We supply handling components to builders of robot cells. They ask us for a three-jaw pneumatic parallel gripper that centres machined rings and short shafts on assembly machines.

1. Volume is 600 a year. The works cost should stay under €400, ready to grip.
2. It carries rings of up to 5 kg by the bore. Bores are 65 to 75 mm, walls at least 15 mm thick. The ring must sit square.
3. It also carries shafts of 32 to 45 mm from outside, up to 2.5 kg at 6 bar, with no change of parts.
4. Every hold needs a safety of three against slipping.
5. Each jaw travels a nominal 8 mm at 100 mm/s. Centring repeats within 0.1 mm.
6. Plant air is 6 bar, but varies from 4.5 to 7 bar. Item 2 holds over that whole range.
7. If the air fails, a ring of 0.8 kg held by its bore stays held.
8. A fixed part that lies off centre may put the whole force on one jaw at 7 bar. Nothing may break.
9. The body is at most 100 mm across and the whole at most 100 mm high. With jaws open and air fittings on, it stays inside a 150 mm circle. Mass is at most 1.5 kg.
10. It fits our customers' plate. Seen from the gripper's side, that has 1/4-20 threads on a 79 mm circle at 60°, 180° and 300°, 3/16 in dowels on a 77 mm circle at 165° and 345°, and air holes on a 76 mm circle at 45° and 75°. Others will connect 1/4 in tube at the side.
11. It works indoors in oil mist, from -20 to 70 °C, for 2 million cycles between overhauls. Greasing is done on the machine.
12. Builders swap the gripping surfaces for their own. They may later add a 4 mm round proximity switch at each jaw, and a device that pushes the part off.

The maker is a general machine works with sheet metal, welding, grinding and assembly. It buys castings, forgings, mouldings, heat treatment, coatings and catalogue parts.

---

**What the hardest holds ask of the air**

The 5 kg ring at 4.5 bar sizes the cylinder. It needs 5 × 9.81 × 3 = 147 N of friction. On a ribbed face I assume a friction of 0.15 (its hardening isn't in the model yet and must be added before release), so the three fingers must press with 981 N in all.

The ring must stay held without air, so something has to push the jaws outward. A check valve would do it only while the seals stay tight, so I use springs. The 0.8 kg ring needs 0.8 × 9.81 × 3 / 0.15 = 157 N of grip.

**One wedge for three jaws**

Three radial cylinders would each need a 31 mm bore (327 N at 0.45 MPa), and something would still have to keep them in step. One piston with a three-lobed wedge cam does both jobs.

The ramps stand at 45°, so 8 mm of piston stroke gives 8 mm at each jaw. A ramp that doubled the force would need 16 mm of stroke. The cylinder and the cam's room would each grow by 8 mm, and a gripper of 89 mm would reach 105 mm, over the limit.

With a friction of 0.1, a 45° ramp passes on 0.9/1.1 = 0.82 of the thrust, and the guides take another 0.1. After seal drag I count on 0.67.

**Bore and springs**

The ring therefore needs 981/0.67 = 1,464 N of thrust, and the springs need at least 157/0.67 = 234 N with the jaws fully open, where they are weakest. Eight springs of 1.4 mm wire give 301 N there and 494 N closed. Six would give 226 N, which is too little.

A 50 mm bore gives 884 + 301 = 1,185 N at 4.5 bar and fails. A 63 mm bore gives 1,403 + 301 = 1,704 N. An 80 mm bore would run into the mounting screws on their 79 mm circle.

Closing works against the springs. At 6 bar, 1,779 - 494 = 1,285 N of thrust remain, or 861 N of grip. On smooth faces with a friction of 0.1, that holds 861 × 0.1 / (3 × 9.81) = 2.9 kg.

**A wedge that pulls as well as pushes**

Each lobe ends in an inclined T-head, which runs in a T-groove in the jaw's nose. The head's outer face opens the jaw, and the backs of its wings close it.

The off-centre part sets the strength. Air at 7 bar and closed springs give 2,676 N, or 3,785 N square to one ramp. On a face 8.9 mm wide and at least 5 mm long, that is 85 MPa at most. At the shank's undercut of 13.2 mm, the net lever is 11.5 mm: 2,676 × 11.5 / 226 = 136 MPa of bending, plus 20 MPa of compression. The load enters over one side of this notch, where the local stress may reach 1,100 MPa in compression, which is an estimate still to be tested.

Cam and jaws are therefore 16MnCr5, case-hardened and ground on the ramps. The play between ramps is 0.06 mm.

**Guiding the jaws without rails**

The grip acts about 38 mm above the middle of the jaw's guide. With 630 N on a finger, a little over the 598 N that 7 bar and the springs give, that is 24 N m of tipping. Three rolling guides would carry it, but they would eat into the cost aim. Instead, ground T-shaped jaws, 38 mm long, slide in greased slots in the hard-anodised body.

The jaw has 0.08 mm of play before coating. The coat takes about 0.025 mm and the milling tolerance up to 0.03 mm. At -20 °C the aluminium slot closes on the steel by another 24 × 12e-6 × 40 = 0.012 mm. That leaves 0.013 mm at the tightest, so the jaw's own tolerance may only run downward.

**Cylinder, body and cap**

The bore is cut straight into the underside of the body. This saves a separate tube, and bore and rod guide are turned together. The body is 7075 aluminium, about 0.42 kg by estimate. In steel it would add some 0.75 kg and break the mass limit.

The rod guide hangs 6 mm below the bore's roof, and a cup in the piston swallows it, so the longer guide adds no height. The springs stand in piston pockets and in a ring groove of the cap, so the piston may sit at any angle.

The cap carries 0.7 × 3,278 + 494 = 2,789 N, or 465 N on each of six M4 screws. A pin lets it fit one way only, since its air holes must meet those of the body.

**Fingers for both kinds of part**

One finger serves rings with its outer face and shafts with its inner face. With 8 mm of travel, the outer faces span 62.6 to 78.6 mm and the inner ones 30.4 to 46.4 mm. The outer face is crowned to a radius of 30 mm, less than that of the smallest bore, so its middle bears. Ten fine grooves leave ribs for grip, and a raised lip squares the ring.

A key takes the grip force and two 10-32 screws hold the finger down. With 1,793 N on one finger, the outer screw sees about 2 kN. Builders can fit their own fingers to the same key groove and threads.

**Air paths and later options**

Two push-in elbows for 1/4 in tube sit on the side. Drillings also lead to two ports in the mounting face, which stay plugged until a plate feeds them. At 100 mm/s the piston takes 3,117 × 100 = 0.31 l/s, which runs at about 64 m/s through the 2.5 mm drillings.

Each jaw has a slotted M5 thread for a switch target, and the body has a 4.1 mm switch bore under it. Three pockets in the top, 11 mm wide, await a push-off device. There is no wiring.

**Making 600 a year**

A cast body would need tooling, and its bore, slots and ports would still be machined. I turn and mill body, cap and piston from bar, and mill jaws and fingers from block. The cam is turned and milled. The cover is laser cut. Seals, screws, pin, plugs and elbows are catalogue parts, though M8 x 18 is an uncommon screw length, and the springs are coiled to size.

**Assembly and service**

The rod seal goes in first, then the jaws from outside, set 4.6 mm beyond open. The cam drops straight down between them, and its ramps draw them in. The cover follows. From below come the piston with its seal, washer and screw, then seals, pin, springs and cap, which is clamped until its screws are in. Plugs, elbows, fingers and the label come last.

The guides take grease through the 1 mm gaps beside the jaws' necks, and the wedge with the cover off.

**Check against the brief**

- Cost: not costed, and to be worked out against the €400 before release. Plain slots, bar stock and a single finger type serve it.
- Ring of 5 kg: met by calculation, 3.5-fold at 4.5 bar. The friction of 0.15 is to be tested.
- Ring bores and seating: met. The lip starts 10.7 mm outside the grip face, within the 15 mm wall.
- Shafts: sizes met. The load is met by calculation, 2.9 kg at 6 bar, but its friction of 0.1 is to be tested. At 4.5 bar it falls to 1.9 kg, since the opening springs work against it. A 2.5 kg shaft needs 5.4 bar, which is enough, since the brief sets this load at 6 bar.
- Travel: met, a nominal 8 mm, of which backlash takes 0.14 mm. Speed: to be tested.
- Centring: to be tested. Backlash is 0.14 mm a jaw, but the grip always takes it up to one side. The cam's 0.06 mm of play in its guide may remain, so the test must show its effect.
- Air failure: to be tested. Calculation gives 1.03 kg against 0.8 kg, but seal drag weighs more when the springs push alone. Above 301 - 157/0.72 = 83 N of drag, stronger springs are needed. Shafts drop, and heavier rings may, unless the robot carries a piloted check valve, which the buyer has yet to confirm.
- Off-centre part: to be tested. The nominal stresses worked out above, at most 156 MPa, are low for 16MnCr5, but the shank's root, the T-head when it pulls, and the slot under 1,793 N × 38 mm = 68 N m of tipping are open and need their own stress sums first.
- Size: met, with a body of 90 mm and a height of 89 mm (limit 100 mm each) and a circle of about 132 mm (limit 150 mm).
- Mass: met by estimate, at most 1.25 kg of the 1.5 kg allowed.
- Plate and side air: met, with holes on circles of 79, 77 and 76 mm at the plate's angles. To feed air through the plate, the builder removes the plugs, closes the side ports and adds two O-rings, which aren't included.
- Temperature: met for the jaws' fit by calculation, with 0.013 mm to spare. Nitrile seals and grease are to be tested.
- Oil mist: nitrile bears mineral oil, but both frictions must be tested on oily parts.
- Life: to be tested. The gaps beside the necks also let chips in, so this is no gripper for a cutting area.
- Greasing on the machine: met for guides and wedge, the latter with the cover off. The cylinder gets fresh grease only at an overhaul, so the life test must show that its first filling lasts 2 million cycles.
- Own fingers, and places for switches and push-off: met, with the key groove, 4.1 mm bores and 11 mm pockets. Switching itself is to be tested.

design.py (build123d, millimetres) builds the pieces and their assembly, and ends with product, the parts list, where each made piece names the folder of its shop programs. Its other words: bodies: what moves as one, the first standing still; joins: how the copies of a body hold; joints: a tree, each at 0 in the pose drawn; stops: copies that meet at the end of a range; loops: pins that close a linkage; springs: their two ends; order: each copy with the way it comes from, and how far; show: about six seconds of the product at work; along: threaded on before the wire is fixed; part_of: the larger machine; yearly: how many are made in a year; spec: the ratings, loads, sizes and flows of such a product; aside: pushed off its place meanwhile; drives: what moves each axis; tools: tool points with their payload.

FILE: design.py
"""Three-jaw centring pneumatic gripper: 63 bore, 8 of travel a jaw, springs assist opening. Drawn open."""
import math
from collections import namedtuple

from build123d import *


Thread = namedtuple("Thread", "d pitch drill")
M2_5, M3, M4 = Thread(2.5, 0.45, 2.05), Thread(3, 0.5, 2.5), Thread(4, 0.7, 3.3)
M5, M8 = Thread(5, 0.8, 4.2), Thread(8, 1.25, 6.8)
UNF10 = Thread(4.83, 0.794, 4.05)  # No. 10-32 UNF
drill_point = 140
edge_break = 0.3
lead_in = 0.5
thread_mouth = 0.2
seal_lead = 1.2  # length of a taper that enters a seal

# Body. Heights count from its underside, angles from the front jaw.
body_d, body_h = 90, 48.5
body_r = body_d / 2
jaw_angles = (0, 120, 240)
ledge_angles = (60, 180, 300)
front = -90  # where the front jaw points
ledge_z = 33.5
scallop_r, scallop_in, scallop_fillet = 43, 30.5, 1.5
mount_d, mount_r, mount_chamfer = 6.8, 39.5, 0.6  # for 1/4-20 x 2 in socket screws
ejector_d, ejector_r, ejector_chamfer = 11, 23.6, 0.7
ejector_depth = 12
slot_w, slot_h, slot_neck = 24, 9, 14  # the T-slot cutter leaves square corners
channel_w, channel_depth = 7.2, 4.2  # room for a switch target under each jaw
channel_in = 29
switch_d, switch_r = 4.1, 39.5  # for a 4 mm round proximity switch
window_w, window_h = 4, 16.5
lock_z, lock_slant, lock_d = 24, 15, 5  # way to the switch's set screw
lock_floor = 9.4  # from the switch's axis
side_hole_d, side_hole_z, side_hole_angle = 6.6, 28.8, 41
side_hole_depth = 9
ports = {"open": (45, 9.3), "close": (75, 25)}  # angle and height
spot_d, spot_r = 10, 44.6
port_tap, port_drill = 5.2, 6.5
passage_d, passage_r = 2.5, 38
passage_in = 30
face_ring_d, face_ring_cord = 5, 1.5
face_seat_d, face_seat_depth = 8, 1.15  # for O-rings 5 x 1.5

# Cylinder
bore_d, stroke = 63, 8
roof_z = 27
seat_d, seat_depth, seat_taper = 64.6, 6, 1.7  # takes the cap's rim; the piston seal passes it untouched
scoop_d, scoop_depth, scoop_z = 12, 0.75, 8.5  # sinks the opening port's mouth out of the piston seal's reach
cap_ring_d, cap_ring_cord = 64, 1.5
cap_groove_d, cap_groove_z, cap_groove_w = 66.8, 2.3, 2.2  # for an O-ring 64 x 1.5
rod_bore = 14
guide_d, guide_z = 21.6, 21  # a boss under the roof lengthens the rod guide and holds its seal
gland_d, gland_lip, gland_w = 18, 1, 3  # for a U-cup 14 x 18
rod_seal_h, rod_seal_flare = 2.6, 0.3

# Cap
cap_t, notch_w = 7, 9
rim_d, rim_h = seat_d - 0.1, 6
stop_d, stop_h = 61, 7  # the closed piston rests on this ring
track_w, track_lead, cap_floor = 13.4, 2, 3  # a ring groove seats the springs, and its lead-in gathers them
island_h, head_room_d = 4, 16  # inside that groove, with room for the piston screw's head
vent_w = 9  # notches that let air under the resting piston
vent_angles = [ports["open"][0] + a for a in jaw_angles]
cap_screw_r, cap_screw_angles = 38.5, range(30, 360, 60)
cap_screw_l, cap_screw_tap, cap_screw_drill = 12, 11, 13
cap_hole_d, cap_sink_d, cap_sink_depth = 4.5, 8, 4.4  # DIN 974-1, for ISO 4762 M4
dowel_d, dowel_angles = 4.76, (165, 345)  # for 3/16 in dowels, on the screws' circle
pin_d, pin_l = 3, 8  # clocks the cap, shut in between two blind holes
pin_r, pin_angle = 40.5, 255  # on a circle of its own, so that it enters no other hole
pin_hole_d, pin_drill, pin_chip_room = 3.1, 2.9, 1
pin_body_depth, pin_cap_depth = 5, 3.6
plug_l = 4.8  # manifold plugs 10-32 x 3/16
plug_head_d, plug_head_h = 7.5, 0.9  # the head tightens on the floor of the port's seat, sunk in the mounting face

# Piston, from its underside
piston_z = stop_h + stroke
piston_d, piston_t = bore_d - 0.14, 9.5
piston_h = roof_z - piston_z
deck_d, deck_h = 54, piston_h - 0.5  # roofs the spring pockets
boss_d, socket_depth, piston_hole_d = 28, 2, 8.5
cup_d, cup_depth = guide_d + 0.8, roof_z - guide_z + 0.5  # clears the rod guide
seal_root_d, seal_w, seal_groove_w, seal_squeeze = 53, 3.4, 3.6, 0.3  # piston seal 63 x 53 x 3.4
seal_z = 6  # the skirt under it takes the wedge's side load
pocket_d, pocket_depth, pocket_r, spring_count = 13, 9.5, 18.8, 8
piston_screw_l, washer_d, washer_bore, washer_t = 18, 14, 8.7, 1
spring_d, spring_wire, spring_coils, spring_free = 12.5, 1.4, 9.5, 41
spring_l = cap_t - cap_floor + piston_z + pocket_depth

# Cover
recess_d, cover_flat, cover_screw_r = 34, 15, 11
cover_d = recess_d - 0.6  # room for the cut edge, since the countersunk screws place it
cover_t, cover_hole_d, cover_sink_d = 2, 2.9, 5.6  # for ISO 10642 M2.5
cover_screw_l = 5  # ends 1 short of the jaws' way

# Jaw: x from its nose, z from its underside
jaw_out, jaw_l = 50, 38  # radius of its outer end when open
jaw_in = jaw_out - jaw_l
jaw_play = 0.08  # in a slot milled to +-0.03 and then hard coated, so that the jaw stays free down to -30 C
flange_w, flange_h, flange_corner = slot_w - jaw_play, slot_h - jaw_play, 2
neck_w, neck_fillet, jaw_h = 12, 0.5, 18.3
pad_x = 13
nose_h = 12.5  # passes under the cover
nose_lead, nose_lead_r, nose_lead_from = 0.6, 2, 1.6  # leads the flange into its slot, and runs out short of the neck
key_x, key_w, key_depth = 25.8, 6, 2.3
finger_pitch = 15
finger_screws = (key_x - finger_pitch / 2, key_x + finger_pitch / 2)
finger_tap, finger_drill = 8.5, 10.5
target_z, target_slot, target_mouth = 3.2, 2.5, 0.4
target_tap, target_drill, target_slot_l = 15, 17.5, 14

# Wedge. Depths count square to the ramp, inward from the floor of the jaw's groove.
ramp_angle = 45
ramp_x = 3.4  # where the floor leaves the top of the nose
wedge_play = 0.06  # between the ground ramps; with the guide's play a jaw has 0.14 of backlash
wing_t, stem_w, lip_room, root_r = 3, 5.4, 3.4, 0.5
groove_w, groove_h, throat_w, lip_t = 10, wing_t + wedge_play, stem_w + 2 * root_r, 2.7
relief_w = 13.4  # clears the cam's hub
mouth_x, mouth_depth, mouth_corner = 4, 1.4, 1.1  # the notch between the horns: it lets the lobe in and blunts the lips
lobe_w, lobe_chamfer = groove_w - 0.3, 0.4
jaw_catch = 4.6  # a jaw that stands so far beyond open, give or take 0.9, takes its lobe from straight above

# Cam, from the end of its shank
cam_z = roof_z - cup_depth - socket_depth
cam_h, lobe_h, lobe_r, hub_fillet = 27.5, 7, 19.5, 12  # its head stays 0.5 off the cover and off the body
shank_d, shank_l = rod_bore - 0.06, cam_h - lobe_h
undercut_d, undercut_w, undercut_r = 13.2, 2, 0.8  # run-out for the grinding wheel
cam_tap, cam_drill = 15.5, 17.5
stretch_d, stretch_l = 8.4, 4  # a plain bore ahead of the thread lets the piston screw stretch over one diameter
cam_room_z, cam_room_w, cam_room_r, cam_room_corner = 30.5, 10.6, 23, 3.5  # also the wedge's grease well

# Finger: x as on the jaw, z from its seat
finger_w, finger_h = 12.2, 30.2
finger_in, finger_out = 11.2, 44
grip_x, tip_x, tip_h = 27.3, 24.7, 6
crown_r = 30  # under the smallest bore's radius, so that the middle of the face bears
grit_z, grit_pitch, grit_count = 13, 1.1, 10
grit_w, grit_depth = 0.5, 0.25  # the grooves between them
step_h, rest_h, rest_x = 11, 14, 38
tenon_w, tenon_h = key_w - 0.04, 1.8
finger_chamfer = 0.4
finger_hole_d, finger_sink_d = 5.3, 9
finger_grip, finger_screw_l = 5.7, 12.7

# Push-in elbow for 1/4 in tube, from its gasket outward
gasket_d, gasket_t = 8.4, 0.8
gasket_free = 1  # before it is squeezed
stud_l, stud_af, stud_h, stud_neck_d, stud_neck_h = 4.6, 8, 5, 7, 0.4
barrel_d, barrel_l, elbow_reach = 8.2, 4, 13.1
bowl_d, bowl_depth, bowl_fillet, rib_w, rib_l = 9.4, 2.4, 2, 3.4, 9.6
collar_d, collar_from, collar_to, collar_tip_d, collar_tip = 12.4, 4.2, 8.8, 11, 10.6
sleeve_d, button_d, button_t, elbow_h = 9.2, 11.4, 1.4, 14.6
tube_d = 6.35
elbow_swivel = {"open": 83, "close": -5}  # from upright

# Label, left blank
label_l, label_h, label_t, label_z, label_angle = 36, 12.7, 0.15, 4.6, 300

UP = (Align.CENTER, Align.CENTER, Align.MIN)
DOWN = (Align.CENTER, Align.CENTER, Align.MAX)
OUTWARD = (Align.MIN, Align.CENTER)
FLIP = Rot(180, 0, 0)


def polar(r, angle, z=0):
    return r * math.cos(math.radians(angle)), r * math.sin(math.radians(angle)), z


def turns(angles):
    return [Rot(0, 0, a) for a in angles]


def from_below(r, angles):
    """Places on an underside, z pointing out of the metal."""
    return [Pos(polar(r, a)) * FLIP for a in angles]


def on_wall(r, angle, z):
    """A place on the round wall: z points outward, x up."""
    return Plane(polar(r, angle, z), x_dir=(0, 0, 1), z_dir=polar(1, angle)).location


def lock_place(jaw_angle):
    """The floor of the counterbore for a switch's set screw, z pointing outward."""
    return Rot(0, 0, jaw_angle) * Pos(switch_r, 0) * on_wall(lock_floor, lock_slant - 90, lock_z)


def ramp_plane(x, z):
    """The ramp through (x, z): its x runs down and outward, its z inward and down."""
    s, c = math.sin(math.radians(ramp_angle)), math.cos(math.radians(ramp_angle))
    return Plane((x, 0, z), x_dir=(s, 0, -c), z_dir=(-c, 0, -s))


jaw_z = ledge_z + jaw_play / 2
jaw_ramp = ramp_plane(ramp_x, nose_h)
cam_ramp = ramp_plane(jaw_in + ramp_x, jaw_z + nose_h - cam_z).offset(wedge_play / 2)
port_angles = [angle for angle, _ in ports.values()]
spring_angles = [360 * k / spring_count for k in range(spring_count)]
scoop_at = polar((bore_d - scoop_d) / 2 + scoop_depth, ports["open"][0])


def point_length(d):
    return d / 2 / math.tan(math.radians(drill_point / 2))


def turned(*profile):
    """The solid of an (r, z) profile."""
    with BuildPart() as solid:
        with BuildSketch(Plane.XZ):
            Polygon(*profile, align=None)
        revolve(axis=Axis.Z)
    return solid.part


def drilled(d, depth):
    """A blind hole below z = 0."""
    return turned((0, 0), (d / 2, 0), (d / 2, -depth), (0, -depth - point_length(d)))


def pocket(d, depth, mouth=edge_break):
    """A chamfered flat-bottomed hole below z = 0."""
    return turned((0, 0), (d / 2 + mouth, 0), (d / 2, -mouth), (d / 2, -depth), (0, -depth))


def stepped(d, depth, drill, drill_depth, mouth=thread_mouth):
    """A chamfered blind hole below z = 0, tapped or reamed to d."""
    return turned((0, 0), (d / 2 + mouth, 0), (d / 2, -mouth), (d / 2, -depth), (drill / 2, -depth),
                  (drill / 2, -drill_depth), (0, -drill_depth - point_length(drill)))


def pin_seat(depth):
    return stepped(pin_hole_d, depth, pin_drill, depth + pin_chip_room, edge_break)


def star(width, reach, corner=0):
    """Three arms with a blended hub: the cam's head, and its room in the body."""
    with BuildSketch() as plan:
        with Locations(turns(jaw_angles)):
            Rectangle(reach, width, align=OUTWARD)
        fillet(plan.vertices().sort_by_distance((0, 0))[:3], hub_fillet)
        if corner:
            fillet(plan.vertices().sort_by_distance((0, 0))[-6:], corner)
    return plan.sketch


def ramp_groove(width, depth, reach):
    """A groove with round roots along x, from z = 0 upward."""
    with BuildPart() as groove:
        with BuildSketch(Plane.YZ):
            RectangleRounded(width, depth, root_r, align=(Align.CENTER, Align.MIN))
        extrude(amount=reach, both=True)
    return groove.part


def make_body():
    gland_z = guide_z + gland_lip
    cap_thread = stepped(M4.d, cap_screw_tap, M4.drill, cap_screw_drill)
    pin_hole = pin_seat(pin_body_depth)
    port_thread = stepped(UNF10.d, port_tap, UNF10.drill, port_drill)
    port_passage = drilled(passage_d, spot_r - passage_in)
    risers = {angle: drilled(passage_d, z + passage_d / 2) for angle, z in ports.values()}
    side_hole = drilled(side_hole_d, side_hole_depth)
    cam_room = star(cam_room_w, cam_room_r, cam_room_corner)
    guide_mouth = pocket(rod_bore, gland_lip)
    with BuildPart() as scallop:
        Cylinder(scallop_r, body_h, align=UP)
        fillet(scallop.edges().sort_by(Axis.Z)[0], scallop_fillet)
    with BuildPart() as scoop:
        with BuildSketch(Plane.XZ):
            SlotCenterToCenter(2 * scoop_z, scoop_d, rotation=90)
            split(bisect_by=Plane.YZ, keep=Keep.BOTTOM)
        revolve(axis=Axis.Z)

    with BuildPart() as body:
        # Turned blank: cap seat, bore and rod guide, then the two seal grooves
        with BuildSketch(Plane.XZ):
            Polygon((seat_d / 2 + lead_in, 0), (body_r - edge_break, 0), (body_r, edge_break),
                    (body_r, body_h - edge_break), (body_r - edge_break, body_h), (rod_bore / 2, body_h),
                    (rod_bore / 2, guide_z + edge_break), (rod_bore / 2 + edge_break, guide_z), (guide_d / 2 - edge_break, guide_z),
                    (guide_d / 2, guide_z + edge_break), (guide_d / 2, roof_z), (bore_d / 2, roof_z),
                    (bore_d / 2, seat_depth + seat_taper), (seat_d / 2, seat_depth), (seat_d / 2, lead_in), align=None)
            with Locations((0, gland_z)):
                Rectangle(gland_d / 2, gland_w, align=Align.MIN, mode=Mode.SUBTRACT)
            with Locations((0, cap_groove_z)):
                Rectangle(cap_groove_d / 2, cap_groove_w, align=Align.MIN, mode=Mode.SUBTRACT)
        revolve(axis=Axis.Z)

        # Mounting ledges and ejector pockets
        with Locations([turn * Pos(scallop_in + scallop_r, 0, ledge_z) for turn in turns(ledge_angles)]):
            add(scallop.part, mode=Mode.SUBTRACT)
        with Locations([polar(mount_r, a, ledge_z) for a in ledge_angles]):
            CounterSinkHole(mount_d / 2, mount_d / 2 + mount_chamfer, ledge_z, 90)
        with Locations([polar(ejector_r, a, body_h) for a in ledge_angles]):
            CounterSinkHole(ejector_d / 2, ejector_d / 2 + ejector_chamfer, ejector_depth, 90)

        # T-slots, target channels, the cam's room and the cover's recess
        for width, height in ((slot_w, slot_h), (slot_neck, body_h - ledge_z)):
            with BuildSketch(Plane.XY.offset(ledge_z)):
                with Locations(turns(jaw_angles)):
                    Rectangle(body_d, width, align=OUTWARD)
            extrude(amount=height, mode=Mode.SUBTRACT)
        with BuildSketch(Plane.XY.offset(ledge_z)):
            with PolarLocations(body_r, len(jaw_angles)):
                SlotOverall(2 * (body_r - channel_in), channel_w)
        extrude(amount=-channel_depth, mode=Mode.SUBTRACT)
        extrude(Pos(0, 0, cam_room_z) * cam_room, ledge_z - cam_room_z, mode=Mode.SUBTRACT)
        with Locations((0, 0, cam_room_z)):
            add(guide_mouth, mode=Mode.SUBTRACT)
        with Locations((0, 0, body_h)):
            Cylinder(recess_d / 2, cover_t, align=DOWN, mode=Mode.SUBTRACT)
        with Locations([polar(cover_screw_r, a, body_h) for a in ledge_angles]):
            Hole(M2_5.d / 2, body_h - ledge_z - slot_h)

        # Proximity switches: bore, window and set-screw hole
        with Locations([polar(switch_r, a) for a in jaw_angles]):
            Cylinder(switch_d / 2, ledge_z, align=UP, mode=Mode.SUBTRACT)
        with BuildSketch(*[Plane(on_wall(switch_r, a, 0)) for a in jaw_angles]):
            SlotOverall(2 * window_h, window_w)
        extrude(amount=body_r - switch_r, mode=Mode.SUBTRACT)
        with Locations([lock_place(a) for a in jaw_angles]):
            Cylinder(lock_d / 2, body_r / 2, align=UP, mode=Mode.SUBTRACT)
            Cylinder(M3.d / 2, lock_floor, align=DOWN, mode=Mode.SUBTRACT)

        # Air: 10-32 side ports into the bore, and risers from the manifold ports
        for angle, z in ports.values():
            with Locations(on_wall(spot_r, angle, z)):
                Cylinder(spot_d / 2, spot_d, align=UP, mode=Mode.SUBTRACT)
                add(port_thread, mode=Mode.SUBTRACT)
                add(port_passage, mode=Mode.SUBTRACT)
            with Locations(from_below(passage_r, [angle])):
                add(risers[angle], mode=Mode.SUBTRACT)
                Hole(face_seat_d / 2, face_seat_depth)
        with Locations(scoop_at):
            add(scoop.part, mode=Mode.SUBTRACT)
        with Locations(on_wall(body_r, side_hole_angle, side_hole_z)):
            add(side_hole, mode=Mode.SUBTRACT)

        # Threads and pin hole for the cap
        with Locations(from_below(cap_screw_r, cap_screw_angles)):
            add(cap_thread, mode=Mode.SUBTRACT)
        with Locations(from_below(pin_r, [pin_angle])):
            add(pin_hole, mode=Mode.SUBTRACT)
    return body.part


def make_cap():
    rim_z, stop_z, island_z = cap_t + rim_h, cap_t + stop_h, cap_t + island_h
    track_in, track_out = pocket_r - track_w / 2, pocket_r + track_w / 2
    pin_hole = pin_seat(pin_cap_depth)
    with BuildPart() as cap:
        with BuildSketch(Plane.XZ):
            Polygon((0, 0), (body_r - edge_break, 0), (body_r, edge_break), (body_r, cap_t), (rim_d / 2, cap_t),
                    (rim_d / 2, rim_z - seal_lead), (rim_d / 2 - lead_in, rim_z), (stop_d / 2, rim_z),
                    (stop_d / 2, stop_z), (track_out + track_lead, stop_z), (track_out, stop_z - track_lead), (track_out, cap_floor),
                    (track_in, cap_floor), (track_in, island_z - track_lead), (track_in - track_lead, island_z),
                    (head_room_d / 2, island_z), (head_room_d / 2, cap_floor), (0, cap_floor), align=None)
        revolve(axis=Axis.Z)

        # Air notches in the stop ring, cable notches in the edge
        with BuildSketch(Plane.XY.offset(rim_z)):
            with Locations(turns(vent_angles)):
                Rectangle(body_r, vent_w, align=OUTWARD)
        extrude(amount=stop_h, mode=Mode.SUBTRACT)
        with BuildSketch():
            with PolarLocations(body_r, len(jaw_angles)):
                SlotCenterToCenter(2 * (body_r - switch_r), notch_w)
        extrude(amount=cap_t, mode=Mode.SUBTRACT)

        with Locations(from_below(mount_r, ledge_angles)):
            Hole(mount_d / 2, cap_t)
        with Locations(from_below(cap_screw_r, cap_screw_angles)):
            CounterBoreHole(cap_hole_d / 2, cap_sink_d / 2, cap_sink_depth, cap_t)
        with Locations(from_below(cap_screw_r, dowel_angles)):
            CounterSinkHole(dowel_d / 2, dowel_d / 2 + edge_break, cap_t, 90)
        with Locations(polar(pin_r, pin_angle, cap_t)):
            add(pin_hole, mode=Mode.SUBTRACT)

        # Manifold ports, 10-32 with O-ring seats
        with Locations(from_below(passage_r, port_angles)):
            CounterBoreHole(UNF10.d / 2, face_seat_d / 2, face_seat_depth, cap_t)
    return cap.part


def make_piston():
    cup, socket, spring_pocket = pocket(cup_d, cup_depth), pocket(rod_bore, socket_depth), pocket(pocket_d, pocket_depth)
    with BuildPart() as piston:
        Cylinder(piston_d / 2, piston_t, align=UP)
        chamfer(piston.edges().filter_by(GeomType.CIRCLE), edge_break)
        Cylinder(deck_d / 2, deck_h, align=UP)
        Cylinder(boss_d / 2, piston_h, align=UP)
        with BuildSketch(Plane.XZ):
            with Locations((seal_root_d / 2, seal_z)):
                Rectangle(bore_d - seal_root_d, seal_groove_w, align=OUTWARD)
        revolve(axis=Axis.Z, mode=Mode.SUBTRACT)
        with Locations((0, 0, piston_h)):
            add(cup, mode=Mode.SUBTRACT)
        with Locations((0, 0, piston_h - cup_depth)):
            add(socket, mode=Mode.SUBTRACT)
            Hole(piston_hole_d / 2)
        with Locations(from_below(pocket_r, spring_angles)):
            add(spring_pocket, mode=Mode.SUBTRACT)
    return piston.part


def wing_outline():
    """The corners (x, z) of a T-head, seen from its flank."""
    slope = math.tan(math.radians(ramp_angle))
    face = cam_ramp.origin.X + (cam_ramp.origin.Z - cam_h) * slope
    back = face - wing_t / math.cos(math.radians(ramp_angle))
    return [(back, cam_h), (face, cam_h), (lobe_r, cam_h - (lobe_r - face) / slope), (lobe_r, shank_l), (back + lobe_h * slope, shank_l)]


def make_cam():
    r = shank_d / 2
    head = star(lobe_w, lobe_r)
    stretch_bore = pocket(stretch_d, stretch_l, thread_mouth)
    thread = stepped(M8.d, cam_tap - stretch_l, M8.drill, cam_drill - stretch_l, (stretch_d - M8.d) / 2)
    ramps = [turn * cam_ramp.location for turn in turns(jaw_angles)]
    flanks = [(ramp * Pos(0, side * lobe_w / 2, wing_t / 2)).position for ramp in ramps for side in (1, -1)]
    groove = ramp_groove(lobe_w, lip_room, lobe_r / 2)
    with BuildPart() as cam:
        # Each lobe ends in a ramp; a groove in each flank makes it a T-head, whose chamfers lead it into the jaw
        extrude(Pos(0, 0, shank_l) * head, lobe_h)
        with Locations(ramps):
            Box(2 * lobe_r, 2 * lobe_w, lobe_h, align=DOWN, mode=Mode.SUBTRACT)
            with Locations([(0, side * (stem_w + lobe_w) / 2, wing_t) for side in (1, -1)]):
                add(groove, mode=Mode.SUBTRACT)
        chamfer([edge for face in cam.faces() if any(map(face.is_inside, flanks)) for edge in face.edges()], lobe_chamfer)

        # Shank, with a lead-in for the rod seal
        with BuildSketch(Plane.XZ):
            Polygon((0, 0), (r - edge_break, 0), (r, seal_lead), (r, shank_l - undercut_w), (undercut_d / 2, shank_l - undercut_w / 2),
                    (undercut_d / 2, shank_l - undercut_r), (undercut_d / 2 + undercut_r, shank_l), (0, shank_l), align=None)
            with Locations((undercut_d / 2 + undercut_r, shank_l - undercut_r)):
                Circle(undercut_r, mode=Mode.SUBTRACT)
        revolve(axis=Axis.Z)
        with Locations(FLIP):
            add(stretch_bore, mode=Mode.SUBTRACT)
        with Locations(Pos(0, 0, stretch_l) * FLIP):
            add(thread, mode=Mode.SUBTRACT)
    return cam.part


def jaw_plan():
    """The flange seen from above, mitred so that the closed jaws clear each other."""
    mitre = (flange_w - neck_w) / 2
    half = [(0, neck_w / 2), (mitre, flange_w / 2), (jaw_l, flange_w / 2)]
    return [(x, -y) for x, y in half] + half[::-1]


def nose_lead_lines():
    """Beside each mitre, the centre line of its lead-in."""
    aside = nose_lead_r - nose_lead
    return [[((along - aside) / math.sqrt(2), side * (neck_w / 2 + (along + aside) / math.sqrt(2))) for along in (nose_lead_from, neck_w)]
            for side in (1, -1)]


def jaw_mouth():
    with BuildSketch() as mouth:
        RectangleRounded(2 * mouth_x, groove_w, mouth_corner)
    return mouth.sketch


def jaw_section():
    with BuildSketch(Plane.YZ) as section:
        RectangleRounded(flange_w, flange_h, flange_corner, align=(Align.CENTER, Align.MIN))
        Rectangle(neck_w, jaw_h, align=(Align.CENTER, Align.MIN))
        fillet(section.vertices().sort_by_distance((0, flange_h))[:2], neck_fillet)
    return section.sketch


def make_jaw():
    section, mouth, groove = jaw_section(), jaw_mouth(), ramp_groove(groove_w, groove_h, jaw_l)
    finger_thread = stepped(UNF10.d, finger_tap, UNF10.drill, finger_drill)
    target_thread = stepped(M5.d, target_tap, M5.drill, target_drill, target_mouth)
    with BuildSketch() as leads:
        for start, end in nose_lead_lines():
            SlotCenterPoint(end, start, 2 * nose_lead_r)

    with BuildPart() as jaw:
        extrude(section, jaw_l)
        chamfer(jaw.faces().sort_by(Axis.X)[-1].edges(), edge_break)
        with BuildSketch():
            Polygon(*jaw_plan(), align=None)
        extrude(amount=jaw_h, mode=Mode.INTERSECT)

        # Lead-ins under and over the mitres
        extrude(leads.sketch, 2 * nose_lead, taper=45, mode=Mode.SUBTRACT)
        extrude(Pos(0, 0, flange_h) * FLIP * leads.sketch, 2 * nose_lead, taper=45, mode=Mode.SUBTRACT)
        extrude(Pos(0, 0, flange_h) * leads.sketch, neck_fillet, mode=Mode.SUBTRACT)

        # Low nose, key groove and the finger's threads
        with Locations((0, 0, nose_h)):
            Box(2 * pad_x, flange_w, jaw_h, align=UP, mode=Mode.SUBTRACT)
        with Locations((key_x, 0, jaw_h)):
            Box(key_w, flange_w, key_depth, align=DOWN, mode=Mode.SUBTRACT)
        chamfer(jaw.edges().filter_by(Axis.Y).group_by(Axis.Z)[-1].sort_by(Axis.X)[:3], edge_break)
        with Locations([(x, 0, jaw_h) for x in finger_screws]):
            add(finger_thread, mode=Mode.SUBTRACT)

        # Inclined T-groove for the cam's lobe
        with Locations(jaw_ramp):
            add(groove, mode=Mode.SUBTRACT)
            Box(2 * jaw_l, throat_w, groove_h + lip_t, align=UP, mode=Mode.SUBTRACT)
        extrude(Pos(0, 0, nose_h) * mouth, -mouth_depth, mode=Mode.SUBTRACT)
        with Locations(jaw_ramp.offset(groove_h + lip_t)):
            Box(2 * jaw_l, relief_w, jaw_h, align=UP, mode=Mode.SUBTRACT)

        # Slotted thread for a switch target
        with Locations(on_wall(jaw_l, 0, target_z)):
            add(target_thread, mode=Mode.SUBTRACT)
        with BuildSketch():
            with Locations((jaw_l, 0)):
                SlotOverall(2 * target_slot_l, target_slot)
        extrude(amount=target_z, mode=Mode.SUBTRACT)
    return jaw.part


def finger_profile():
    """The finger seen from the side, without its tenon."""
    return [(finger_in, 0), (finger_out, 0), (finger_out, rest_h), (rest_x, rest_h), (rest_x, step_h),
            (grip_x, step_h), (grip_x, finger_h - tip_h), (tip_x, finger_h), (finger_in, finger_h)]


def make_finger():
    groove = ring(2 * (crown_r + grit_depth), 2 * (crown_r - grit_depth), grit_w)
    with BuildPart() as finger:
        with BuildSketch(Plane.XZ):
            Polygon(*finger_profile(), align=None)
        extrude(amount=finger_w / 2, both=True)
        flanks = finger.faces().filter_by(Axis.Y)
        chamfer([edge for edge in flanks.edges() if edge.center().Z > 1], finger_chamfer)

        # Crowned grip face with its ribs
        with BuildSketch(Plane.XY.offset(step_h)):
            with Locations((grip_x, 0)):
                Rectangle(2 * (grip_x - tip_x), 2 * finger_w)
            with Locations((grip_x - crown_r, 0)):
                Circle(crown_r, mode=Mode.SUBTRACT)
        extrude(amount=finger_h, mode=Mode.SUBTRACT)
        with Locations([(grip_x - crown_r, 0, grit_z + k * grit_pitch) for k in range(grit_count)]):
            add(groove, mode=Mode.SUBTRACT)

        with Locations((key_x, 0, 0)):
            Box(tenon_w, finger_w, tenon_h, align=DOWN)
        chamfer(finger.edges().filter_by(Axis.Y).group_by(Axis.Z)[0], edge_break)
        with Locations([(x, 0, finger_grip) for x in finger_screws]):
            Cylinder(finger_sink_d / 2, finger_h, align=UP, mode=Mode.SUBTRACT)
            Hole(finger_hole_d / 2)
    return finger.part


def cover_outline():
    with BuildSketch() as outline:
        Circle(cover_d / 2)
        with PolarLocations(cover_flat, len(jaw_angles)):
            Rectangle(cover_d, cover_d, align=OUTWARD, mode=Mode.SUBTRACT)
    return outline.sketch


def make_cover():
    outline = cover_outline()
    with BuildPart() as cover:
        extrude(outline, cover_t)
        with Locations([polar(cover_screw_r, a, cover_t) for a in ledge_angles]):
            CounterSinkHole(cover_hole_d / 2, cover_sink_d / 2, cover_t, 90)
    return cover.part


def ring(outer_d, inner_d, height):
    with BuildPart() as part:
        with BuildSketch():
            Circle(outer_d / 2)
            Circle(inner_d / 2, mode=Mode.SUBTRACT)
        extrude(amount=height)
    return part.part


def make_spring():
    return ring(spring_d, spring_d - 2 * spring_wire, spring_l)


# Bought parts

def o_ring(bore, cord):
    with BuildPart() as part:
        Torus((bore + cord) / 2, cord / 2)
    return part.part


def make_cap_seal():
    return o_ring(cap_ring_d, cap_ring_cord)


def make_passage_seal():
    return o_ring(face_ring_d, face_ring_cord)


def make_piston_seal():
    """Drawn at its free size."""
    with BuildPart() as seal:
        with BuildSketch(Plane.XZ):
            with Locations(((bore_d + seal_root_d) / 4, 0)):
                SlotOverall((bore_d - seal_root_d) / 2 + 2 * seal_squeeze, seal_w)
                with Locations((0, seal_w * 0.6), (0, -seal_w * 0.6)):
                    Circle(seal_w / 3, mode=Mode.SUBTRACT)
        revolve(axis=Axis.Z)
    return seal.part


def make_rod_seal():
    """A U-cup at its free size, lips down toward the pressure."""
    inner, outer = rod_bore / 2, gland_d / 2
    middle, lip = (inner + outer) / 2, 2 * rod_seal_flare
    return turned((inner - rod_seal_flare, 0), (inner - rod_seal_flare + lip, 0), (middle, rod_seal_h / 2),
                  (outer + rod_seal_flare - lip, 0), (outer + rod_seal_flare, 0), (outer, rod_seal_h), (inner, rod_seal_h))


def make_sealing_washer():
    return ring(washer_d, washer_bore, washer_t)


def make_port_gasket():
    return ring(gasket_d, UNF10.d, gasket_free)


def socket_screw(d, length, head, key, key_depth):
    """A shank below z = 0 and the (r, z) profile of a head, with a hexagon socket in its top."""
    top, tip = head[-1][1], d / 10
    with BuildPart() as screw:
        with BuildSketch(Plane.XZ):
            Polygon((0, -length), (d / 2 - tip, -length), (d / 2, tip - length), *head, (0, top), align=None)
        revolve(axis=Axis.Z)
        with BuildSketch(Plane.XY.offset(top)):
            RegularPolygon(key / 2, 6, major_radius=False)
        extrude(amount=-key_depth, mode=Mode.SUBTRACT)
    return screw.part


def cap_head_screw(d, length, head_d, head_h, key):
    head = [(d / 2, 0), (head_d / 2, 0), (head_d / 2, head_h - 0.1 * d), (head_d / 2 - 0.1 * d, head_h)]
    return socket_screw(d, length, head, key, 0.55 * head_h)


def make_piston_screw():
    return cap_head_screw(M8.d, piston_screw_l, head_d=13, head_h=M8.d, key=6)  # ISO 4762


def make_cap_screw():
    return cap_head_screw(M4.d, cap_screw_l, head_d=7, head_h=M4.d, key=3)  # ISO 4762


def make_finger_screw():
    return cap_head_screw(UNF10.d, finger_screw_l, head_d=7.9, head_h=UNF10.d, key=4)  # ASME B18.3


def make_cover_screw():
    head = [(M2_5.d / 2, (M2_5.d - cover_sink_d) / 2), (cover_sink_d / 2, 0)]
    return socket_screw(M2_5.d, cover_screw_l, head, key=1.5, key_depth=1.1)  # ISO 10642


def make_manifold_plug():
    r = plug_head_d / 2
    head = [(UNF10.d / 2, 0), (r, 0), (r, plug_head_h - edge_break), (r - edge_break, plug_head_h)]
    return socket_screw(UNF10.d, plug_l, head, key=2.4, key_depth=2)


def make_cap_pin():
    with BuildPart() as pin:
        Cylinder(pin_d / 2, pin_l, align=UP)
        chamfer(pin.edges().filter_by(GeomType.CIRCLE), edge_break)
    return pin.part


def make_elbow():
    """Its thread points to -z, and its tube socket opens toward +x."""
    flat, corner = stud_af / 2, stud_af / math.sqrt(3)
    barrel_z = stud_h + stud_neck_h
    socket = Plane((0, 0, elbow_reach), x_dir=(0, 1, 0), z_dir=(1, 0, 0))
    bevels = turned((0, 0), (flat - 0.1, 0), (corner + 0.1, lead_in), (corner + 0.1, stud_h - lead_in),
                    (flat - 0.1, stud_h), (0, stud_h))
    collar = turned((0, collar_from), (collar_d / 2, collar_from), (collar_d / 2, collar_to),
                    (collar_tip_d / 2, collar_tip), (sleeve_d / 2, collar_tip), (sleeve_d / 2, elbow_h - button_t),
                    (button_d / 2, elbow_h - button_t), (button_d / 2, elbow_h - edge_break),
                    (button_d / 2 - edge_break, elbow_h), (0, elbow_h))
    with BuildPart() as bowl:
        with Locations(socket.offset(collar_from)):
            Cylinder(bowl_d / 2, collar_from + bowl_depth, align=DOWN)
        fillet(bowl.edges().sort_by(Axis.X)[0], bowl_fillet)

    with BuildPart() as elbow:
        # Threaded stud
        with BuildSketch():
            RegularPolygon(flat, 6, major_radius=False)
        extrude(amount=stud_h)
        add(bevels, mode=Mode.INTERSECT)
        Cylinder(UNF10.d / 2, stud_l, align=DOWN)
        Cylinder(stud_neck_d / 2, barrel_z, align=UP)

        # Swivel body with its rib, collar and release button
        with Locations((0, 0, barrel_z)):
            Cylinder(barrel_d / 2, barrel_l, align=UP)
        with Locations((collar_from, 0, barrel_z + barrel_l)):
            Box(collar_from + bowl_depth + edge_break, rib_w, rib_l, align=(Align.MAX, Align.CENTER, Align.MIN))
        add(bowl.part)
        with Locations(socket):
            add(collar)
        with Locations(socket.offset(elbow_h)):
            CounterSinkHole(tube_d / 2, tube_d / 2 + lead_in, elbow_h + passage_d / 2 + edge_break, 90)
        with Locations((0, 0, elbow_reach)):
            Cylinder(passage_d / 2, elbow_reach + stud_l, align=DOWN, mode=Mode.SUBTRACT)
    return elbow.part


def make_label():
    arc = math.degrees(label_l / body_r)
    with BuildPart() as label:
        with BuildSketch(Plane.XZ.rotated((0, 0, -arc / 2))):
            with Locations((body_r, 0)):
                Rectangle(label_t, label_h, align=Align.MIN)
        revolve(axis=Axis.Z, revolution_arc=arc)
    return label.part


# Places in the product
at_cap = Rot(0, 0, front)
at_body = at_cap * Pos(0, 0, cap_t)
at_piston = at_body * Pos(0, 0, piston_z)
at_cam = at_body * Pos(0, 0, cam_z)
at_jaws = [at_body * turn * Pos(jaw_in, 0, jaw_z) for turn in turns(jaw_angles)]
at_springs = [at_cap * Pos(polar(pocket_r, a, cap_floor)) for a in spring_angles]
at_ports = {name: at_body * on_wall(spot_r, *ports[name]) for name in ports}
at_elbows = {name: at_ports[name] * Pos(0, 0, gasket_t) * Rot(0, 0, -elbow_swivel[name]) for name in ports}

if __name__ == "__main__":
    jaw, finger, spring = make_jaw(), make_finger(), make_spring()
    cap_screw, cover_screw, finger_screw = make_cap_screw(), make_cover_screw(), make_finger_screw()
    passage_seal, plug = make_passage_seal(), make_manifold_plug()
    gasket, elbow = make_port_gasket(), make_elbow()
    assembly = Compound(children=[
        at_body * make_body(),  # Body-1
        at_cap * make_cap(),  # Cap-1
        at_piston * make_piston(),  # Piston-1
        at_cam * make_cam(),  # Cam-1
        *[at * jaw for at in at_jaws],  # Jaw
        *[at * Pos(0, 0, jaw_h) * finger for at in at_jaws],  # Finger
        at_body * Pos(0, 0, body_h - cover_t) * make_cover(),  # Cover-1
        *[at * spring for at in at_springs],  # Spring
        at_piston * Pos(0, 0, seal_z) * make_piston_seal(),  # Piston seal-1
        at_body * Pos(0, 0, guide_z + gland_lip + gland_w - rod_seal_h) * make_rod_seal(),  # Rod seal-1
        at_body * Pos(0, 0, cap_groove_z + cap_groove_w / 2) * make_cap_seal(),  # Cap seal-1
        *[at_body * Pos(polar(passage_r, a, face_seat_depth / 2)) * passage_seal for a in port_angles],  # Passage seal
        at_piston * FLIP * make_sealing_washer(),  # Sealing washer-1
        at_piston * FLIP * Pos(0, 0, washer_t) * make_piston_screw(),  # Piston screw-1
        at_body * Pos(polar(pin_r, pin_angle, -pin_cap_depth)) * make_cap_pin(),  # Cap pin-1
        *[at_cap * Pos(polar(cap_screw_r, a, cap_sink_depth)) * FLIP * cap_screw for a in cap_screw_angles],  # Cap screw
        *[at_cap * Pos(polar(passage_r, a, face_seat_depth)) * FLIP * plug for a in port_angles],  # Manifold plug
        *[at_body * Pos(polar(cover_screw_r, a, body_h)) * cover_screw for a in ledge_angles],  # Cover screw
        *[at * Pos(x, 0, jaw_h + finger_grip) * finger_screw for at in at_jaws for x in finger_screws],  # Finger screw
        *[at * gasket for at in at_ports.values()],  # Port gasket
        *[at * elbow for at in at_elbows.values()],  # Elbow
        at_body * Pos(0, 0, label_z) * Rot(0, 0, label_angle) * make_label(),  # Label-1
    ])


def copies(name, count, first=1):
    return [f"{name}-{k}" for k in range(first, first + count)]


def point(place, x=0, y=0, z=0):
    return list((place * Pos(x, y, z)).position)


def way(place, x=0, y=0, z=0):
    return list((place * Pos(x, y, z)).position - place.position)


def male_thread(thread, length):
    return [{"male": True, "d": thread.d, "pitch": thread.pitch, "from": [0, 0, 0], "to": [0, 0, -length]}]


def spring_thrust(lowered):
    """All springs, with the piston so far below open: 301 N open, 494 N closed."""
    rate = shear_modulus * spring_wire ** 4 / (8 * (spring_d - spring_wire) ** 3 * spring_coils)
    return spring_count * rate * (spring_free - spring_l + lowered)


def opening_thrust(bar, lowered=0):
    """Air and springs together; least when open."""
    return bar / 10 * math.pi / 4 * bore_d ** 2 + spring_thrust(lowered)


def closing_thrust(bar, lowered=stroke):
    """Air less springs; least when closed."""
    return bar / 10 * math.pi / 4 * (bore_d ** 2 - shank_d ** 2) - spring_thrust(lowered)


shear_modulus = 81500
rated_bar, most_bar = 6, 7
# Grip of all jaws over thrust, with seal drag and a friction of 0.1 on the greased ramps and guides.
# At 6 bar a jaw gives 485 N or more opening, and 287 N or more closing.
wedge_ratio = 0.67
finger_newtons = 630  # on each of three fingers: opening at 7 bar, with the springs
lone_thrust = opening_thrust(most_bar, stroke)  # all through one lobe and finger, when a fixed part lies off centre
passage_needed = 1.7  # clear bore for the rated speed
jaw_travel = stroke * math.tan(math.radians(ramp_angle))
grip_at = (grip_x, 0, jaw_h + finger_h - tip_h)
at_lobe = at_cam * cam_ramp.location
above, below = [0, 0, 1], [0, 0, -1]
jaws = list(enumerate(at_jaws, 1))
fittings = list(enumerate(at_ports.values(), 1))

product = {
    "name": "Three-jaw pneumatic gripper, 63 bore, spring-assisted opening",
    "yearly": 600,
    "part_of": "industrial robot",
    "pieces": {
        "Body": {"folder": "body", "material": "aluminium 7075-T6", "finish": "#38383a hard anodised"},
        "Cap": {"folder": "cap", "material": "aluminium 7075-T6", "finish": "#8c8460 hard anodised"},
        "Piston": {"folder": "piston", "material": "aluminium 7075-T6", "finish": "#8c8460 hard anodised"},
        "Cam": {"folder": "cam", "material": "case-hardening steel 16MnCr5", "finish": "blackened steel"},
        "Jaw": {"folder": "jaw", "material": "case-hardening steel 16MnCr5", "finish": "blackened steel"},
        "Finger": {"folder": "finger", "material": "steel C45", "finish": "blackened steel"},
        "Cover": {"folder": "cover", "material": "stainless steel 304", "finish": "stainless steel"},
        # Wire EN 10270-1 DH, ends closed and ground. It works from 455 to 745 MPa, which it bears for good without peening
        "Spring": {"folder": "spring", "material": "spring steel", "finish": "steel"},
        "Piston seal": {"bought": "pneumatic piston seal 63 x 53 x 3.4 NBR", "material": "rubber NBR", "finish": "black rubber", "grams": 3.2},
        "Rod seal": {"bought": "U-cup lip seal 14 x 18 x 2.6 NBR", "material": "rubber NBR", "finish": "black rubber", "grams": 0.3},
        "Cap seal": {"bought": f"ORING {cap_ring_d}x{cap_ring_cord}", "material": "rubber NBR"},
        "Passage seal": {"bought": f"ORING {face_ring_d}x{face_ring_cord}", "material": "rubber NBR"},
        "Sealing washer": {"bought": "bonded sealing washer M8, 8.7 x 14 x 1, steel with NBR lip", "material": "steel", "finish": "zinc steel", "grams": 0.7},
        "Piston screw": {"bought": f"ISO4762 M8x{piston_screw_l}", "finish": "blackened steel"},  # 12.9, 22.5 N m
        "Cap pin": {"bought": f"ISO2338 {pin_d}x{pin_l}"},
        "Cap screw": {"bought": f"ISO4762 M4x{cap_screw_l}", "finish": "blackened steel"},  # 12.9, 4.5 N m, thread lock
        "Cover screw": {"bought": f"ISO10642 M2.5x{cover_screw_l}", "finish": "stainless steel"},
        "Finger screw": {"bought": "socket head cap screw 10-32 UNF x 1/2 in, ASME B18.3", "material": "steel", "finish": "blackened steel",
                         "grams": 3, "threads": male_thread(UNF10, finger_screw_l)},
        "Manifold plug": {"bought": "hexagon socket screw plug 10-32 UNF x 3/16 in, thin head, with thread sealant", "material": "steel",
                          "finish": "blackened steel", "grams": 0.8, "threads": male_thread(UNF10, plug_l)},
        "Port gasket": {"bought": "flat port gasket for 10-32, NBR", "material": "rubber NBR", "finish": "black rubber", "grams": 0.1},
        "Elbow": {"bought": "push-in swivel elbow fitting, 1/4 in tube x 10-32 UNF, 10 bar", "material": "stainless steel 316",
                  "finish": "stainless steel", "grams": 11, "threads": male_thread(UNF10, stud_l)},
        "Label": {"bought": "self-adhesive polyester label 36 x 12.7", "material": "PET", "finish": "white plastic", "grams": 0.1},
    },
    "bodies": {
        "frame": ["Body-1"],
        "piston": ["Piston-1", "Cam-1", "Piston seal-1", "Sealing washer-1", "Piston screw-1"],
        **{f"jaw {k}": [f"Jaw-{k}", f"Finger-{k}", *copies("Finger screw", 2, 2 * k - 1)] for k, _ in jaws},
    },
    # Every screw takes removable thread locker, and the plugs sealant; these aren't listed as joins
    "joins": [["Label-1", "Body-1", "glue"]],
    "joints": [
        {"name": "stroke", "type": "slide", "on": "frame", "moves": "piston", "at": point(at_piston), "axis": above, "range": [-stroke, 0]},
        *[{"name": f"jaw {k}", "type": "slide", "on": "frame", "moves": f"jaw {k}", "at": point(at, jaw_l / 2, 0, flange_h / 2),
           "axis": way(at, x=1), "range": [-jaw_travel, 0]} for k, at in jaws],
    ],
    "stops": [{"joint": "stroke", "at": 0, "between": ["Piston-1", "Body-1"]},
              {"joint": "stroke", "at": -stroke, "between": ["Piston-1", "Cap-1"]}],
    # Each T-head of the cam runs in the inclined groove of its jaw
    "loops": [{"type": "slot", "between": [f"jaw {k}", "piston"], "at": point(at * jaw_ramp.location, lobe_h / 2, 0, groove_h / 2),
               "axis": way(at, y=1), "along": way(at * jaw_ramp.location, x=1)} for k, at in jaws],
    "springs": [{"copy": f"Spring-{k}", "from": ["frame", point(at)], "to": ["piston", point(at, z=spring_l)]}
                for k, at in enumerate(at_springs, 1)],
    # Rated the weaker way: closing, against the springs
    "drives": [{"joint": "stroke", "by": ["Body-1", "Piston-1"], "rated": round(closing_thrust(rated_bar)),
                "peak": round(closing_thrust(most_bar)), "speed": 100, "brake": False}],
    # The payload is a part held by its bore: threefold from 4 bar up, with a friction of 0.15 on the ribs. The smooth
    # inner faces (0.1) hold a shaft of 2.9 kg threefold at 6 bar, and of 1.5 kg at 4 bar.
    "tools": [{"on": "Finger-1", "at": point(at_jaws[0], *grip_at), "payload_kg": 5}],
    # Supply: air at 4 to 7 bar; the lower elbow opens, the upper closes. The robot brings the 5/2 valve, two throttles and,
    # at its wrist, a piloted double check valve, which shuts the air in at a stop or a burst supply hose, so that the grip stays.
    # With no air at all the springs hold 1 kg threefold by a bore, and let a shaft go.
    # Grease: heavy petroleum grease NLGI 2 on slots, jaws and lobes, and in the well that the lobes dip into as they close;
    # light pneumatic grease NLGI 1 on seals, bore, shank and spring seats. In service the guides take fresh grease through
    # the gaps beside each jaw's neck, and the wedge with the cover off.
    "order": [
        {"put": ["Body-1"]},
        {"put": ["Rod seal-1"], "from": below, "travel": 40},  # light grease in gland and guide
        *[{"put": [f"Jaw-{k}"], "from": way(at, x=1), "travel": 40} for k, at in jaws],  # heavy grease in slots, grooves and well
        # One straight push: the lobes drop through the jaws' mouths onto the lips' ramps, and draw the jaws in to open
        {"put": ["Cam-1"], "from": above, "travel": 35, "aside": {f"Jaw-{k}": way(at, x=jaw_catch) for k, at in jaws}},
        {"put": ["Cover-1"], "from": above, "travel": 15},
        {"put": copies("Cover screw", 3), "from": above, "travel": 15},
        {"group": "piston", "steps": [{"put": ["Piston-1"]}, {"put": ["Piston seal-1"], "from": below, "travel": 15}]},
        {"put": ["@piston"], "from": below, "travel": 35},  # light grease on seal, skirt and bore
        {"put": ["Sealing washer-1"], "from": below, "travel": 25},
        {"put": ["Piston screw-1"], "from": below, "travel": 45},
        {"put": ["Cap seal-1", *copies("Passage seal", 2)], "from": below, "travel": 15},
        {"put": ["Cap pin-1"], "from": below, "travel": 15},
        {"put": copies("Spring", spring_count), "from": below, "travel": 35},  # light grease in the pockets and the cap's groove
        {"put": ["Cap-1"], "from": below, "travel": 25},  # a clamp holds it against the springs until its screws are in
        {"put": copies("Cap screw", len(cap_screw_angles)), "from": below, "travel": 25},
        {"put": copies("Manifold plug", 2), "from": below, "travel": 15},
        *[{"put": [f"Port gasket-{k}"], "from": way(at, z=1), "travel": 20} for k, at in fittings],
        *[{"put": [f"Elbow-{k}"], "from": way(at, z=1), "travel": 20} for k, at in fittings],
        {"put": copies("Finger", 3), "from": above, "travel": 15},
        {"put": copies("Finger screw", 6), "from": above, "travel": 45},
        {"put": ["Label-1"], "from": polar(1, front + label_angle), "travel": 20},
    ],
    "show": [{"move": {"stroke": -stroke}, "seconds": 1.3}, {"move": {"stroke": -1}, "seconds": 1.3}, {"move": {"stroke": -1}, "seconds": 0.8},
             {"move": {"stroke": -stroke}, "seconds": 1.3}, {"move": {"stroke": 0}, "seconds": 1.3}],
    "spec": {
        "size": [None, None, 89],
        "grams": 1250,
        "mates": [["Cap-1", f"PCD {2 * mount_r:g}"]],
        # The least force of the stroke, with all three jaws bearing: opening into a bore, then closing on a shaft
        "work": [{"drive": "stroke", "by": "fluid", "out": f"jaw {k}", "travel": jaw_travel, "newtons": round(wedge_ratio * thrust / len(jaws)),
                  "rated": round(thrust)} for thrust in (opening_thrust(rated_bar), closing_thrust(rated_bar)) for k, _ in jaws],
        "loads": [{"in": "Body-1", "bar": most_bar},
                  *[{"on": f"Finger-{k}", "newtons": finger_newtons, "way": way(at, x=-1), "at": point(at, *grip_at)} for k, at in jaws],
                  {"on": "Finger-1", "newtons": round(wedge_ratio * lone_thrust), "way": way(at_jaws[0], x=-1), "at": point(at_jaws[0], *grip_at)},
                  {"on": "Cam-1", "newtons": round(lone_thrust / math.sin(math.radians(ramp_angle))),
                   "way": way(at_lobe, z=1), "at": point(at_lobe, lobe_h / 2)}],
        # Each way ends in its chamber, and vents back through its own elbow; "out" is the chamber
        "flows": [{"of": "air", "bar": most_bar, "in": point(at_elbows["open"], collar_tip, 0, elbow_reach), "out": [0, 0, cap_floor + 2], "bore": passage_needed},
                  {"of": "air", "bar": most_bar, "in": point(at_elbows["close"], collar_tip, 0, elbow_reach),
                   "out": point(at_piston, *polar((deck_d + bore_d) / 4, ports["close"][0], (piston_t + piston_h) / 2)), "bore": passage_needed}],
    },
}
